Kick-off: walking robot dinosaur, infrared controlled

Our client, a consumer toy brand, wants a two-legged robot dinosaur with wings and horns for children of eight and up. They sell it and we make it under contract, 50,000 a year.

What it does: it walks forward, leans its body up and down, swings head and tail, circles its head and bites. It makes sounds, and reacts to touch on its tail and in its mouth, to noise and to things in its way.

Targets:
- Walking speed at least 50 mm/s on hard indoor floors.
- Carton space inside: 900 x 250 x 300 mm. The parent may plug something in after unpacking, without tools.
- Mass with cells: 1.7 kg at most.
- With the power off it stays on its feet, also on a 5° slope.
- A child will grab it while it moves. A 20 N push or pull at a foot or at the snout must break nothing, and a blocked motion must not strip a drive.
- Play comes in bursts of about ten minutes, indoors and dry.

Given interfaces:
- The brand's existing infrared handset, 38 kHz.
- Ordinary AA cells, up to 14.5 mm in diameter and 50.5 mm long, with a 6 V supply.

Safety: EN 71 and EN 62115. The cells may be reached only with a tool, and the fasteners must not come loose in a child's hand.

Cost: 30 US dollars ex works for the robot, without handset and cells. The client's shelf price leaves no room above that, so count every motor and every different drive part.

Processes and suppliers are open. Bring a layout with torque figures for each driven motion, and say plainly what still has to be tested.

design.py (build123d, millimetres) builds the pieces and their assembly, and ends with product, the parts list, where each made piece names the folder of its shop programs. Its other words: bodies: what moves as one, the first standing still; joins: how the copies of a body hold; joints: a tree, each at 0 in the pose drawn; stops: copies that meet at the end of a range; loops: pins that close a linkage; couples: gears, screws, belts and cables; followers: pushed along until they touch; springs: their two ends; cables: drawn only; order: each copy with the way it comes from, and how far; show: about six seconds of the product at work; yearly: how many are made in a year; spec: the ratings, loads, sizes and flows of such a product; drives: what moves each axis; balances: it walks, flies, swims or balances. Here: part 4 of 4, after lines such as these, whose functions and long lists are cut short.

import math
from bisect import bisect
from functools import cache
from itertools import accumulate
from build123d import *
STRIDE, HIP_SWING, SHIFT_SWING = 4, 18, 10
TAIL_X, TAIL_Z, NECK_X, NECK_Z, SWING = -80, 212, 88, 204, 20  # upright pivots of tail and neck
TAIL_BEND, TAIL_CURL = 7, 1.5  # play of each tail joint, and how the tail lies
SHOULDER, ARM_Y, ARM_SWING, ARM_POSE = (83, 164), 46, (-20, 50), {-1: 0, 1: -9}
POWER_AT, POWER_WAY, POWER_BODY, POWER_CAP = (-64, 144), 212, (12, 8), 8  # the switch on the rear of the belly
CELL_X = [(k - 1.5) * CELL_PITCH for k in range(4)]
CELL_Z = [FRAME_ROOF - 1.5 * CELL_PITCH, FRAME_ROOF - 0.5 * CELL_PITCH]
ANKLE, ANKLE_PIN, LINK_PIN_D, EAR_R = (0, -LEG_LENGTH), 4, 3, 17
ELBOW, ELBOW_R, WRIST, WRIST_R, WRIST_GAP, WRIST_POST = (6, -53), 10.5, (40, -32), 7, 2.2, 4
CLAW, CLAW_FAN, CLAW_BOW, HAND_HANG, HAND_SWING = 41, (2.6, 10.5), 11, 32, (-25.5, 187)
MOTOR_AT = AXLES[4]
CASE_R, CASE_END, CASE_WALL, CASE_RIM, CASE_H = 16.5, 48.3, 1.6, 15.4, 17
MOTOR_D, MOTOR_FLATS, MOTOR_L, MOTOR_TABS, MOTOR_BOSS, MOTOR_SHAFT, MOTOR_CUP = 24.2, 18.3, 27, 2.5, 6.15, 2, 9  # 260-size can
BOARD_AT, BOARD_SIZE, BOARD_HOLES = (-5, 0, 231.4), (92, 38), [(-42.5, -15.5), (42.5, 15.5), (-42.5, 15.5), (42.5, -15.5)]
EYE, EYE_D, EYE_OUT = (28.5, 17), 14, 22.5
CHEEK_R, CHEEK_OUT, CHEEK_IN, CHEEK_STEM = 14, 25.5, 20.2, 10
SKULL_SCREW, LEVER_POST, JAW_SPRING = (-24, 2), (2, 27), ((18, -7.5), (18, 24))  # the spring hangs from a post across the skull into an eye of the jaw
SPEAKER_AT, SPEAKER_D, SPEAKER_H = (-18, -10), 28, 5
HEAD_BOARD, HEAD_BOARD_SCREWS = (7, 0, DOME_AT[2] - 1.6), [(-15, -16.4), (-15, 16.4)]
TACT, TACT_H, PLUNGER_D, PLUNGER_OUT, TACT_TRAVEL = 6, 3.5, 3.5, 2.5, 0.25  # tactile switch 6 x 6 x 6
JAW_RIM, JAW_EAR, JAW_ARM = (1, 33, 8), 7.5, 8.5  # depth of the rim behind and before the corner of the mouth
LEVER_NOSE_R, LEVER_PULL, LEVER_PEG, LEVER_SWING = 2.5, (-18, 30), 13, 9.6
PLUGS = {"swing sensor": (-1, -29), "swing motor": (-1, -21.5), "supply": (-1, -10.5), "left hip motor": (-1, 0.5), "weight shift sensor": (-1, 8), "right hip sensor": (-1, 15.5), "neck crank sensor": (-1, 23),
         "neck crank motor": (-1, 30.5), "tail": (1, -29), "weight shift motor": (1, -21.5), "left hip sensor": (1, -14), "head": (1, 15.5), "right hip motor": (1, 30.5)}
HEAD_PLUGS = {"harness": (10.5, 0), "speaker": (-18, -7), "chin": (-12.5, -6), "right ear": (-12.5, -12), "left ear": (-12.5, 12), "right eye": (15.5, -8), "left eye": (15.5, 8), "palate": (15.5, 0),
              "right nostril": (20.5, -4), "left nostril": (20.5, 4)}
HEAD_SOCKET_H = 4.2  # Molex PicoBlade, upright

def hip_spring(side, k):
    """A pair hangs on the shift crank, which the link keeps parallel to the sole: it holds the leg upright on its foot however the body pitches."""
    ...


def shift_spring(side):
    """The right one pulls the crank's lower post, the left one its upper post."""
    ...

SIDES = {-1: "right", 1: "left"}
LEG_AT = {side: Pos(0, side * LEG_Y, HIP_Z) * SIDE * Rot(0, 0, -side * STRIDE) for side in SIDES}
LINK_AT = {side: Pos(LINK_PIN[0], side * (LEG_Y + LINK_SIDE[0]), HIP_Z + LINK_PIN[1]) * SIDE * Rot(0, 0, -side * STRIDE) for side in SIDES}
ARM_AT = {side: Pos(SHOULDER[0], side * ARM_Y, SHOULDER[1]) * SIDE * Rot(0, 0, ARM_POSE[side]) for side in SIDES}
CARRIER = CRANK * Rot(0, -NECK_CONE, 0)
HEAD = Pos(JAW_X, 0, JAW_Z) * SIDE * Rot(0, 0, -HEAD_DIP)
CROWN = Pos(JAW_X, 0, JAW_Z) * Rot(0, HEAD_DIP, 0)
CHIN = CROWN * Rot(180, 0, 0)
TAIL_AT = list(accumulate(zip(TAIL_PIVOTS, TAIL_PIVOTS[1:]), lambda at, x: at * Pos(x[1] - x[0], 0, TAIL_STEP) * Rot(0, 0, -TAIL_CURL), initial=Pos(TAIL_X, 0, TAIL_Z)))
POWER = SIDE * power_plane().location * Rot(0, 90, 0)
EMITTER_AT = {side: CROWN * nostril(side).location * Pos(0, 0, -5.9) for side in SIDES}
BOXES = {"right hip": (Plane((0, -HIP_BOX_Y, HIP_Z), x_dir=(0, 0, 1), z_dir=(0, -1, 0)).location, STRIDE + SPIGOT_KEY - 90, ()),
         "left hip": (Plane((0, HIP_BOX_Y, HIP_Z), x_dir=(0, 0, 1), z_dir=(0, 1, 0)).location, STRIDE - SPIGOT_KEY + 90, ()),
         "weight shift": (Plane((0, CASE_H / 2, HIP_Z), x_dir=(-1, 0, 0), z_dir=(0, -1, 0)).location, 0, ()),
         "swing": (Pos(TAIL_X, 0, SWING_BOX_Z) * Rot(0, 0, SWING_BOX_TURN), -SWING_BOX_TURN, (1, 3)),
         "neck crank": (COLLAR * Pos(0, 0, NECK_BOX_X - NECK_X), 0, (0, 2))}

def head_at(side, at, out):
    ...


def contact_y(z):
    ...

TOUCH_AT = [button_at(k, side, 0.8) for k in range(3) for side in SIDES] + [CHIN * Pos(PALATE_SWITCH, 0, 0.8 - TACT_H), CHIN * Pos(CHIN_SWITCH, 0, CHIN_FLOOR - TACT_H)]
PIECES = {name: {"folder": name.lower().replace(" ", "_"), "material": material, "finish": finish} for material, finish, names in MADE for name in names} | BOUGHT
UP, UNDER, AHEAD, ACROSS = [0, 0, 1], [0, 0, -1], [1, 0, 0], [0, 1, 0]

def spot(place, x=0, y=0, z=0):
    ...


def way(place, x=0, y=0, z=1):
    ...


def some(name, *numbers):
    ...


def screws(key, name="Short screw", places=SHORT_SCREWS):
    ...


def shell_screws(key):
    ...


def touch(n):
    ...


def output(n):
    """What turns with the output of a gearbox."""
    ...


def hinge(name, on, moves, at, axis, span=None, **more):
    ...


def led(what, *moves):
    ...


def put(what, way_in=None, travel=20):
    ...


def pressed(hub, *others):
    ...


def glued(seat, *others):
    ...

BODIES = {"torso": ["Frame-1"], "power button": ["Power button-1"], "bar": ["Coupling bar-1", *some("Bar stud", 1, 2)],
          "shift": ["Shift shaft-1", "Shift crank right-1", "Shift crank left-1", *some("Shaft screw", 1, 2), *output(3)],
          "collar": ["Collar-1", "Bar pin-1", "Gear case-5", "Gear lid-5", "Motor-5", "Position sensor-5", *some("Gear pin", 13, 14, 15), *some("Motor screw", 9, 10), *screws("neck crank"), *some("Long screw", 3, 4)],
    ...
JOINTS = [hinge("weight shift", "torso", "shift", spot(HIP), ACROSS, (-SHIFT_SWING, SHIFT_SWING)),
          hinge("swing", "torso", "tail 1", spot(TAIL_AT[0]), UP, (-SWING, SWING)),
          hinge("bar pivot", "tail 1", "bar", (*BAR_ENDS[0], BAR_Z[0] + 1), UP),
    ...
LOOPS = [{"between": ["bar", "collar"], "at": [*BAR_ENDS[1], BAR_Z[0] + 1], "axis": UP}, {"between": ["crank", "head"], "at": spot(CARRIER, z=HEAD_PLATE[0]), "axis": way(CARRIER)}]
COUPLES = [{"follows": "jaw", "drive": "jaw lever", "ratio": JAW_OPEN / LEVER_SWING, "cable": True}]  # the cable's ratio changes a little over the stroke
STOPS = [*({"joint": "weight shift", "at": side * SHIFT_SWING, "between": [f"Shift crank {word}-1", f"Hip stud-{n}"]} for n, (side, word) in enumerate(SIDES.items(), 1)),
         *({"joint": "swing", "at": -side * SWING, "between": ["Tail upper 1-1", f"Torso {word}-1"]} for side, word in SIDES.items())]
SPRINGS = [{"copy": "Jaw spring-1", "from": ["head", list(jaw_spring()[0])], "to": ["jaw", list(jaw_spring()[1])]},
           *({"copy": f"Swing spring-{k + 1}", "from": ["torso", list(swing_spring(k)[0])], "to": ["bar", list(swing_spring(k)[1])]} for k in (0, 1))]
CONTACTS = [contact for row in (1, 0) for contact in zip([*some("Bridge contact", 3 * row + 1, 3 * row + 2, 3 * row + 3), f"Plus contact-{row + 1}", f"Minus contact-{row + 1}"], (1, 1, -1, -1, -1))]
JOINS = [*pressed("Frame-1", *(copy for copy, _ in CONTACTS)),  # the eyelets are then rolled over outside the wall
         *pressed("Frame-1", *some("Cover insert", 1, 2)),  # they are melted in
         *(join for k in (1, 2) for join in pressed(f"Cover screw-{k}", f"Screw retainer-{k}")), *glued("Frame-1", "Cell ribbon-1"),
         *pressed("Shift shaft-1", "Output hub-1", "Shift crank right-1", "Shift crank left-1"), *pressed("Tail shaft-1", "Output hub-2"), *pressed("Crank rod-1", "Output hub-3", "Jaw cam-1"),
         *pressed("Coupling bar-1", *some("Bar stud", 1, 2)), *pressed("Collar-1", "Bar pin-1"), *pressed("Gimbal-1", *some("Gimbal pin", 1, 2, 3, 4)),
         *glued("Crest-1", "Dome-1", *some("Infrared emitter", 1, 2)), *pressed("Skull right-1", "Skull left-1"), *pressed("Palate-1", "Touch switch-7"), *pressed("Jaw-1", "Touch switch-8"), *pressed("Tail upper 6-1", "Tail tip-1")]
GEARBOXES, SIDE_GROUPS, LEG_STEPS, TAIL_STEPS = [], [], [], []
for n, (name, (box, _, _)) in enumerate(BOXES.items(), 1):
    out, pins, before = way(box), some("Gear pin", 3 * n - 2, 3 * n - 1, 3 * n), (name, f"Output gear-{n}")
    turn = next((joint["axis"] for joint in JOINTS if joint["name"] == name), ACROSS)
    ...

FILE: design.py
for n, (side, word) in enumerate(SIDES.items(), 1):
    out, inward, pads, gliders = [0, side, 0], [0, -side, 0], some("Toe pad", 2 * n - 1, 2 * n), some("Toe glider", 3 * n - 2, 3 * n - 1, 3 * n)
    arm_range = [end - ARM_POSE[side] for end in ARM_SWING]
    ankle, link_pin = spot(LEG_AT[side], *ANKLE), spot(LINK_AT[side], *ANKLE)
    hip_springs, lean_spring = [f"Hip spring {size}-{n}" for size in ("short", "long")[::-side]], ("Shift spring long-1", "Shift spring short-1")[n - 1]
    BODIES |= {f"{word} leg": [f"Leg inner {word}-1", f"Leg outer {word}-1", *hip_springs, *output(n), *screws(f"{word} leg")], f"{word} link": [f"Leg link {word}-1"],
               f"{word} foot": [f"Foot {word}-1", *pads, *gliders, *(f"{name}-{n}" for name in ("Ankle pin", "Link pin", "Ankle cap", "Link cap"))],
               f"{word} arm": [f"Arm inner {word}-1", f"Arm outer {word}-1", f"Shoulder washer-{n}", f"Friction washer-{n}", *screws(f"{word} arm"), *shell_screws(f"{word} arm")], f"{word} hand": [f"Hand-{n}"]}
    JOINTS += [hinge(f"{word} hip", "torso", f"{word} leg", spot(LEG_AT[side]), ACROSS, (-HIP_SWING - side * STRIDE, HIP_SWING - side * STRIDE)),
               hinge(f"{word} ankle", f"{word} leg", f"{word} foot", ankle, ACROSS), hinge(f"{word} link", "shift", f"{word} link", spot(LINK_AT[side]), ACROSS),
               hinge(f"{word} shoulder", "torso", f"{word} arm", spot(ARM_AT[side]), [0, -1, 0], arm_range, holds_by=[f"Friction washer-{n}", f"Torso {word}-1"]),
               hinge(f"{word} wrist", f"{word} arm", f"{word} hand", spot(ARM_AT[side], *WRIST), [0, -1, 0], HAND_SWING, holds_by=[f"Hand-{n}", f"Arm outer {word}-1"])]
    LOOPS.append({"between": [f"{word} link", f"{word} foot"], "at": link_pin, "axis": ACROSS})
    STOPS += [{"joint": f"{word} hip", "at": end * HIP_SWING - side * STRIDE, "between": [f"Leg inner {word}-1", f"Torso {word}-1"]} for end in (-1, 1)]
    STOPS += [{"joint": f"{word} shoulder", "at": end, "between": [f"Arm inner {word}-1", f"Torso {word}-1"]} for end in arm_range]
    STOPS += [{"joint": f"{word} wrist", "at": end, "between": [f"Hand-{n}", f"Arm inner {word}-1"]} for end in HAND_SWING]
    SPRINGS += [{"copy": copy, "from": ["shift", list(hip_spring(side, k)[0])], "to": [f"{word} leg", list(hip_spring(side, k)[1])]} for k, copy in enumerate(hip_springs)]
    SPRINGS.append({"copy": lean_spring, "from": ["torso", list(shift_spring(side)[0])], "to": ["shift", list(shift_spring(side)[1])]})
    JOINS += [*pressed(f"Foot {word}-1", *pads, f"Ankle pin-{n}", f"Link pin-{n}"), *glued(f"Foot {word}-1", *gliders), [f"Wing {word}-1", f"Torso {word}-1", "snap"], *pressed(f"Torso {word}-1", f"Hip stud-{n}"),
              *(join for name in ("Ankle", "Link") for hub in (f"{name} pin-{n}", f"Foot {word}-1") for join in pressed(hub, f"{name} cap-{n}")),
              *glued(f"Skull {word}-1", f"Eye-{n}", f"Cheek cap-{n}"), *glued(f"Eye-{n}", f"Eye lamp-{n}"), *glued(f"Cheek cap-{n}", f"Microphone-{n}")]
    SIDE_GROUPS += [{"group": f"{word} arm", "steps": [put(f"Arm outer {word}-1"), put(f"Hand-{n}", inward), put(f"Arm inner {word}-1", inward), put(screws(f"{word} arm"), inward)]},
                    {"group": f"{word} side", "steps": [put(f"Torso {word}-1"), put(f"@{word} arm", out, 30), put(f"Friction washer-{n}", inward, 35), put(f"Shoulder washer-{n}", inward, 35), put(shell_screws(f"{word} arm"), inward, 40)]},
                    {"group": f"{word} foot", "steps": [put(f"Foot {word}-1"), put(pads + gliders, UNDER)]},
                    {"group": f"{word} eye", "steps": [put(f"Eye-{n}"), put(f"Eye lamp-{n}", inward)]},
                    {"group": f"{word} cheek", "steps": [put(f"Cheek cap-{n}"), put(f"Microphone-{n}", inward)]}]
    LEG_STEPS += [put(f"Leg inner {word}-1", out, 50), put(f"Leg link {word}-1", out), *(put(spring, out) for spring in hip_springs), put(f"Shift crank {word}-1", out), put(f"Shaft screw-{n}", out), put(lean_spring, out), put(f"Hip stud-{n}", out, 25),
                  put(f"Leg outer {word}-1", out, 30), put(screws(f"{word} leg"), out, 30), put(f"@{word} foot", UNDER, 50),
                  put([f"Ankle pin-{n}", f"Link pin-{n}"], out, 45), put([f"Ankle cap-{n}", f"Link cap-{n}"], out)]

for k, at in enumerate(TAIL_AT):
    n = k + 1
    BODIES[f"tail {n}"] = [f"Tail lower {n}-1", f"Tail upper {n}-1", *screws(f"tail {n}")]
    inside = [put(f"@tail {n + 1} on" if n < 6 else "Tail tip-1", UNDER, 45), *[put(f"@tail board {n}", UNDER, 35)] * (k < 3)]  # the upper half lies on its back, and its post takes the next segment
    TAIL_STEPS.insert(0, {"group": f"tail {n} on", "steps": [put(f"Tail upper {n}-1"), *inside, *[put(f"Tail lower {n}-1", UNDER, 45), put(screws(f"tail {n}"), UNDER, 40)] * (k > 0)]})
    if k:
        span = (TAIL_CURL - TAIL_BEND, TAIL_CURL + TAIL_BEND)
        JOINTS.append(hinge(f"tail joint {k}", f"tail {k}", f"tail {n}", spot(at), UP, span))
        STOPS += [{"joint": f"tail joint {k}", "at": end, "between": [f"Tail lower {n}-1", f"Tail lower {k}-1"]} for end in span]
    if k < 3:
        switches = some("Touch switch", 2 * n - 1, 2 * n)
        BODIES[f"tail {n}"] += [f"Tail board-{n}", *switches]
        JOINS += [[switch, f"Tail board-{n}", "solder"] for switch in switches]
        SIDE_GROUPS.append({"group": f"tail board {n}", "steps": [put(f"Tail board-{n}"), *(put(what, way(at, 0, side, 0)) for j, side in enumerate(SIDES, 1) for what in (touch(2 * k + j), f"Tail button {n}-{j}"))]})
BODIES["tail 1"] += ["Tail shaft-1", "Swing crank-1", *output(4)]
BODIES["tail 6"].append("Tail tip-1")

TOUCHES = [(f"tail {n}", f"{word} tail touch {n}", [f"Tail button {n}-{j}"]) for n in (1, 2, 3) for j, word in enumerate(SIDES.values(), 1)] + [("head", "palate touch", []), ("jaw", "chin touch", [])]
for n, (at, (carrier, name, caps)) in enumerate(zip(TOUCH_AT, TOUCHES), 1):
    BODIES[name] = [f"Touch plunger-{n}", *caps]
    JOINTS.append({"name": name, "type": "slide", "on": carrier, "moves": name, "at": spot(at, z=TACT_H), "axis": way(at, z=-1), "range": [0, TACT_TRAVEL]})
    JOINS += pressed(f"Touch plunger-{n}", *caps)

NECK_WAY, HEAD_UP, HEAD_DOWN, RIGHT = way(CARRIER), way(CROWN), way(CHIN), [0, -1, 0]
ORDER = [
    *GEARBOXES, *SIDE_GROUPS, *TAIL_STEPS,
    {"group": "hip drives", "steps": [put("@weight shift gearbox"), put("Shift shaft-1", RIGHT, 80), put("@right hip gearbox", RIGHT, 75), put("@left hip gearbox", ACROSS, 75)]},
    {"group": "swing drive", "steps": [put("@swing gearbox"), put("Tail shaft-1", UP, 40), put("Swing crank-1", UP, 25)]},
    {"group": "bar", "steps": [put("Coupling bar-1"), put(some("Bar stud", 1, 2), UNDER)]},
    {"group": "top", "steps": [put("Frame top-1"), put("@bar", UNDER, 45), put(some("Swing spring", 1, 2), UNDER), put(screws("swing springs"), UNDER), put("@swing drive", UNDER, 50), put(some("Long screw", 1, 2), UP, 30)]},
    {"group": "cover", "steps": [put("Battery cover-1"), put(some("Cover screw", 1, 2), UNDER, 25), put(some("Screw retainer", 1, 2), UP)]},
    {"group": "lever", "steps": [put("Jaw lever-1"), put(screws("jaw cable"), ACROSS)]},
    {"group": "gimbal", "steps": [put("Yoke-1"), put(some("Neck rod", 1, 2), way(CARRIER, z=-1), 100), put("Gimbal-1", way(CARRIER, z=-1)), put("Gimbal pin-1", way(CARRIER, 1, 0, 0)), put("Gimbal pin-2", way(CARRIER, -1, 0, 0))]},
    {"group": "crest", "steps": [put("Crest-1"), *(led(f"Infrared emitter-{n}", way(at, z=-4.5), way(CHIN, z=45)) for n, at in enumerate(EMITTER_AT.values(), 1)),
                                 *(put(what, HEAD_DOWN, 45) for what in ("Dome-1", "Divider-1", "Head board-1", screws("head board")))]},
    {"group": "palate", "steps": [put("Palate-1"), put(touch(7), HEAD_UP)]},
    {"group": "jaw", "steps": [put("Jaw-1"), put(touch(8), HEAD_UP, 30), put("Lower teeth-1", HEAD_UP), put(screws("teeth"), HEAD_UP)]},
    {"group": "neck", "steps": [
        put("Collar-1"), put("@neck crank gearbox", [-1, 0, 0], 30), put(some("Long screw", 3, 4), AHEAD, 45), put("Crank rod-1", AHEAD, 60), put("@gimbal", NECK_WAY, 110), put("Gimbal pin-3", ACROSS), put("Gimbal pin-4", RIGHT),
        *(put(f"Neck ring {k}-1", NECK_WAY, 110) for k in (1, 2, 3)), put("Head plate-1", NECK_WAY, 40), put(some("Neck nut", 1, 2), NECK_WAY), put("Jaw cam-1", NECK_WAY), put("Shaft screw-3", NECK_WAY),
        put("Skull left-1", ACROSS, 40), put("@lever", RIGHT, 45) | {"turn": {"at": spot(HEAD, *LEVER_POST), "axis": ACROSS, "angle": 15}}, put("Speaker-1", RIGHT, 45), put("Jaw spring-1", RIGHT, 35), put("Skull right-1", RIGHT, 40), put(screws("skull"), RIGHT, 35), *(put(f"@{word} eye", [0, side, 0]) for side, word in SIDES.items()),
        # all leads are plugged into the head board while the crest lies beside the skull; the microphones pass out through the pivots, into their caps
        led("@crest", way(CROWN, 5, 0, 0), way(CROWN, z=50)), put("@palate", HEAD_DOWN), put(screws("palate"), HEAD_DOWN), led("@jaw", way(CHIN, 0, 0, 1), way(CHIN, 9, 0, 2), way(CHIN, z=30)),
        *(put(f"@{word} cheek", [0, side, 0]) for side, word in SIDES.items())]},
    put("Frame-1"), put(some("Cover insert", 1, 2), UNDER), *(led(copy, (0, -4 * side, 0), (0, 0, -40)) for copy, side in CONTACTS), put("Cell ribbon-1", UNDER, 40),
    put("@hip drives", UP, 45), put("@top", UP, 70), put(shell_screws("frame"), UP, 50), put("Main board-1", UP), put(screws("main board"), UP),
    put("@tail 1 on", UP, 75), put("Tail lower 1-1", UNDER, 45), put(screws("tail 1"), UNDER, 40),
    # the left half is the nest: it takes frame, tail, neck and switch, and the right half shuts on its pilots
    put("@left side", ACROSS, 70), led("@neck", (0, -5, 0), (9, 0, 0), (0, -90, 0)), put("Bar pin-1", UP), put(["Power switch-1", "Power button-1"], RIGHT, 40), put("@right side", RIGHT, 70), put(shell_screws("torso"), ACROSS, 60),
    *LEG_STEPS, *(led(f"Cell-{4 * row + k}", (0, 0, 104 - CELL_Z[row]), (-110, 0, 0)) for row in (1, 0) for k in range(1, 5)), led("@cover", (0, 0, -16), (-120, 0, 0)),
    put("Wing right-1", RIGHT), put("Wing left-1", ACROSS)]


def stride(right, left, swing, seconds, lean=0, neck=0):
    """Each leg so far forward; head and tail swing over the foot that grips."""
    axes = {"right hip": STRIDE - right, "left hip": -STRIDE - left, "swing": swing, "weight shift": lean, "neck crank": neck}
    return {"move": axes | {f"tail joint {k}": TAIL_CURL + swing / 3 for k in range(1, 6)}, "seconds": seconds}


# A step: one foot slides ahead of the upright leg, which then pushes back; the front leg draws itself upright, and the rear foot slides up beside it.
# It gains 63 mm. The sliding foot drags with 0.12 N m, and its hip needs 0.3 at the end of its swing and 0.18 in the mean.
STEP = 15
GAIT = [(0, STEP, SWING), (-STEP, STEP, 0), (-STEP, 0, -SWING), (STEP, 0, -SWING), (STEP, -STEP, 0), (0, -STEP, SWING)]


def cable(d, finish, *runs):
    """A cable through runs of (body, points); at each point it heads from the one before to the one after."""
    points = [(body, Vector(point)) for body, run in runs for point in run]
    ways = [(points[min(k + 1, len(points) - 1)][1] - points[max(k - 1, 0)][1]).normalized() for k in range(len(points))]
    return {"d": d, "finish": finish + " plastic", "through": [[body, list(point), list(heading)] for (body, point), heading in zip(points, ways)]}


def twin(apart, *runs, ends=None):
    """A red and a black wire side by side; ends: the places of the two terminals that they reach."""
    wires = []
    for side, colour in ((1, "red"), (-1, "black")):
        moved = [(body, [Vector(point) + Vector(apart) * (side * 0.45) for point in run]) for body, run in runs]
        if ends:
            moved[-1][1].append(spot(ends, side * 1.25))
        wires.append(cable(0.8, colour, *moved))
    return wires


def plug(name, shift=0):
    """The mouth of a socket on the main board, and the back of its plug."""
    side, x = PLUGS[name]
    return [(BOARD_AT[0] + x + shift, side * (BOARD_SIZE[1] / 2 + out), BOARD_AT[2] + 3.5) for out in (0.5, 3.5)]


def head_lead(name, *points):
    """From its socket under the head board, through points in the head's coordinates."""
    return [spot(CROWN * Pos(HEAD_BOARD), *HEAD_PLUGS[name], -HEAD_SOCKET_H - 0.2), *(spot(CROWN, *point) for point in points)]


# the ways of the leads
MOTOR_WAYS = {
    "right hip": [(29, 24, 232.5), (34, 21, 222.5), (17.5, 15.5, 212.5)],
    "left hip": [(-12, -25.5, 233), (-30, -24.5, 230), (-32, -20.5, 221.5), (-17.5, -15.5, 213)],
    "weight shift": [(-28, 27, 229), (-30.5, 36, 204)],
    "swing": [(-36.5, -27, 226.5), (-39.5, -31.5, 175.5), (-45.5, -27.5, 167.5)],
    "neck crank": [(29, -24, 232.5), (36, -23, 222), (42, -28, 202), (30, -16, 181)]}
SENSOR_WAYS = {
    "right hip": [(17, -27, 232), (29.5, -28.5, 229), (28.5, -32.5, 217), (9, -36.5, 198)],
    "left hip": [(-22.5, 29, 230.5), (-24, 32, 221), (-12.5, 37.5, 205.5)],
    "weight shift": [(-4, -27.5, 231), (-27, -27, 230.5), (-33.5, -24, 222)],
    "swing": [(-45, -23, 231.5), (-57.5, -16, 220)],
    "neck crank": [(25, -26, 231.5), (36, -28, 226), (48.5, -26.5, 214)]}
SUPPLY_WAYS = [  # for each string of cells: plus to the switch, switch to the board, minus to the board
    ([(-25, -35, 138), (-34, -33, 143)], [(-35.5, -21, 185), (-34, -26, 215), (-30, -26, 230), (-22, -26, 233)], [(22, -35.5, 139), (22, -37.5, 160), (21, -33, 212), (15, -31.5, 228.5), (-3, -29, 231), (-12, -27, 233.5)]),
    ([(-24.5, -35.5, 149.5), (-32.5, -36, 150), (-52, -9, 152.5)], [(-47, -11, 172), (-34, -17, 190), (-30, -33, 210), (-29, -30.5, 227), (-19, -28, 232)], [(23.5, -37.5, 164.5), (22, -32.5, 214), (14, -30.5, 230), (-2, -27, 232), (-9.5, -26, 234.5)])]
HEAD_LEADS = {  # their ways from the head board, and where they end; their loops are the slack with which they are plugged in
    "speaker": ([(-10, -8, 24), (-2, -10, 12), (-5, -10, 4), (-15, -7, 0)], HEAD * Pos(SPEAKER_AT[0], SPEAKER_AT[1] + 2.8, 9)),
    "palate": ([(24, 1, 24), (28, 4, 8), (37, 6, 6), (44, 6.5, 14), (52, 4, 10)], TOUCH_AT[6] * Pos(0, 0, -0.2) * Rot(0, 0, 90))}
for side, word in SIDES.items():
    HEAD_LEADS |= {f"{word} ear": ([(-5, side * 13, 22), (3, side * 13, 15), (5, side * 10, 6), (0, side * 13, 0)], head_at(side, (0, 0), CHEEK_OUT - 2.9)),
                   f"{word} eye": ([(23, side * 10, 24), (22, side * 12, 11), (28, side * 9, 7), (32, side * 7, 12), (28.5, side * 9, 17)], head_at(side, EYE, EYE_OUT - 9.1)),
                   f"{word} nostril": ([(31, side * 5, 26), (41, side * 7, 27), (54, side * 6, 20), (62, side * 4, 13)], EMITTER_AT[side] * Pos(0, 0, -4.1))}
CABLES = [
    cable(3, "black", ("torso", [*plug("head"), (17, 27, 232), (34, 24, 229)]), ("collar", [(86.5, 18.5, 211.5), (100.5, 15, 210)]), ("head", [(117, 9.5, 199.5), (141.5, 2, 193.5), (209.5, 2, 201.5), *head_lead("harness", (22, -3, 26), (21, -5, 17), (11, -5, 12))[::-1]])),
    *twin(UP, ("torso", [*plug("tail"), (-40, 21.5, 236), (-48, 11, 238.5), (-63.5, -3, 240)]), ("tail 1", [(-96.5, -7.5, 221), (-128, 1.1, 217)])),
    *twin(UP, ("tail 1", [(-136, 1.1, 217)]), ("tail 2", [(-151, 7, 213.5), (-160.5, 6.5, 212.5), (-173.5, 1.8, 217.5)])),
    *twin(UP, ("tail 2", [(-181.5, 2, 217.5), (-190, 7.5, 212.5)]), ("tail 3", [(-206.5, 7.5, 214.5), (-213.4, 3.4, 218)])),
    *twin(ACROSS, ("head", head_lead("chin", (-5, -6, 22), (2, -7, 14))), ("jaw", [(255.5, -6, 169), (269.5, -2, 161.5), (272.5, 0, 158.2)])),
    *(wire for name, (points, ends) in HEAD_LEADS.items() for wire in twin(ACROSS, ("head", head_lead(name, *points)), ends=ends)),
    cable(0.6, "grey", ("jaw lever", [spot(HEAD, LEVER_PULL[0] + 1.4, LEVER_PULL[1], -LEVER_PEG - 0.3)]), ("jaw", [spot(HEAD, -JAW_ARM, 0, -17.6)])) | {"finish": "steel"}]
for name, (box, _, _) in BOXES.items():
    carrier, turn = ("collar", [(86.5, -20.5, 195), (85.5, -4.5, 191.5)]) if name == "neck crank" else ("torso", [])
    for side, colour in ((1, "red"), (0, "yellow"), (-1, "black")):
        ahead, behind = ([(x + side / 2, y, z + side / 2) for x, y, z in run] for run in (SENSOR_WAYS[name], turn))
        CABLES.append(cable(0.7, colour, ("torso", [*plug(f"{name} sensor", 1.25 * side), *ahead]), (carrier, [*behind, spot(box, 12.2, 2 * side, CASE_H + 1.2)])))
    for side, colour in ((1, "red"), (-1, "black")):
        terminal = spot(box, MOTOR_AT[0] + 8 * side, MOTOR_AT[1], -MOTOR_L - MOTOR_TABS - 0.2)
        CABLES.append(cable(1.2, colour, ("torso", [*plug(f"{name} motor", side), *((x + side / 2, y, z + side / 2) for x, y, z in MOTOR_WAYS[name])]), (carrier, [terminal])))
for k, (z, (plus, switched, minus)) in enumerate(zip(CELL_Z, SUPPLY_WAYS)):
    pole = [spot(POWER, x, 2.5 - 5 * k, -POWER_BODY[1] - 3.2) for x in (2.5, -2.5)]
    CABLES += [cable(1.3, "red", ("torso", [(CELL_X[0], -contact_y(z) - 3.3, z), *plus, pole[0]])), cable(1.3, "red", ("torso", [pole[1], *switched, *plug("supply", -3.75 + 2.5 * k)[::-1]])),
               cable(1.3, "black", ("torso", [(CELL_X[3], -contact_y(z) - 3.3, z), *minus, *plug("supply", 1.25 + 2.5 * k)[::-1]]))]

product = {
    "name": "Walking toy dinosaur robot", "yearly": 50000, "pieces": PIECES, "balances": True,
    "bodies": BODIES, "joins": JOINS, "joints": JOINTS, "stops": STOPS, "loops": LOOPS, "couples": COUPLES, "springs": SPRINGS, "order": ORDER,
    # Motor rail: the lower four AA cells, which come out first, 6 V, 2.5 A and 3.5 A for a moment, through one pole of the power switch and a resettable fuse to five H-bridges on the main board.
    # Each bridge limits its motor to 1 A and reports a fault; each motor has a red and a black lead.
    # Logic rail: upper four AA cells, 6 V, 0.3 A, through the other pole to a 3.3 V regulator for the controller, the sound memory, the amplifiers and the sensors. The power switch cuts both rails.
    # Each position sensor has three leads: 3.3 V, its wiper to an analogue input, and ground. The six tail switches lie in parallel on one input, by a twin lead from board to board.
    # The thirteen-core harness runs through the neck to the head board with its two infrared receivers; plugged twin leads go on to the speaker, microphones, eye lamps, emitters, and palate and chin switches.
    # The steel cable opens the jaw. There are no brakes and no fan: a forced joint turns its motor backwards or slips its clutch.
    "cables": CABLES,
    "followers": [{"joint": "jaw lever", "between": ["Jaw lever-1", "Jaw cam-1"], "toward": -1}],
    # a motor gives 1.75 mN m at best efficiency (0.39 A, 5500 rpm behind cells and bridge), and 4.5 at the 0.83 A that each of three gets when they stall together; through 195 to 1 at 65 %
    "drives": [{"joint": name, "by": [f"Motor-{n}", f"Motor shaft-{n}"], "rated": 0.22, "peak": 0.57, "speed": 170} for n, name in enumerate(BOXES, 1)],
    "show": [*(stride(*pose, 0.35) for pose in 2 * GAIT), stride(0, 0, 0, 0.5, -6), stride(0, 0, 0, 1.3, 6, 200), stride(0, 0, 0, 1, 0, 360), stride(STRIDE, -STRIDE, 0, 0.3, 0, 360)],
    "spec": {"size": [790, None, None], "grams": 1570, "volts": 6, "use": "toy"}}
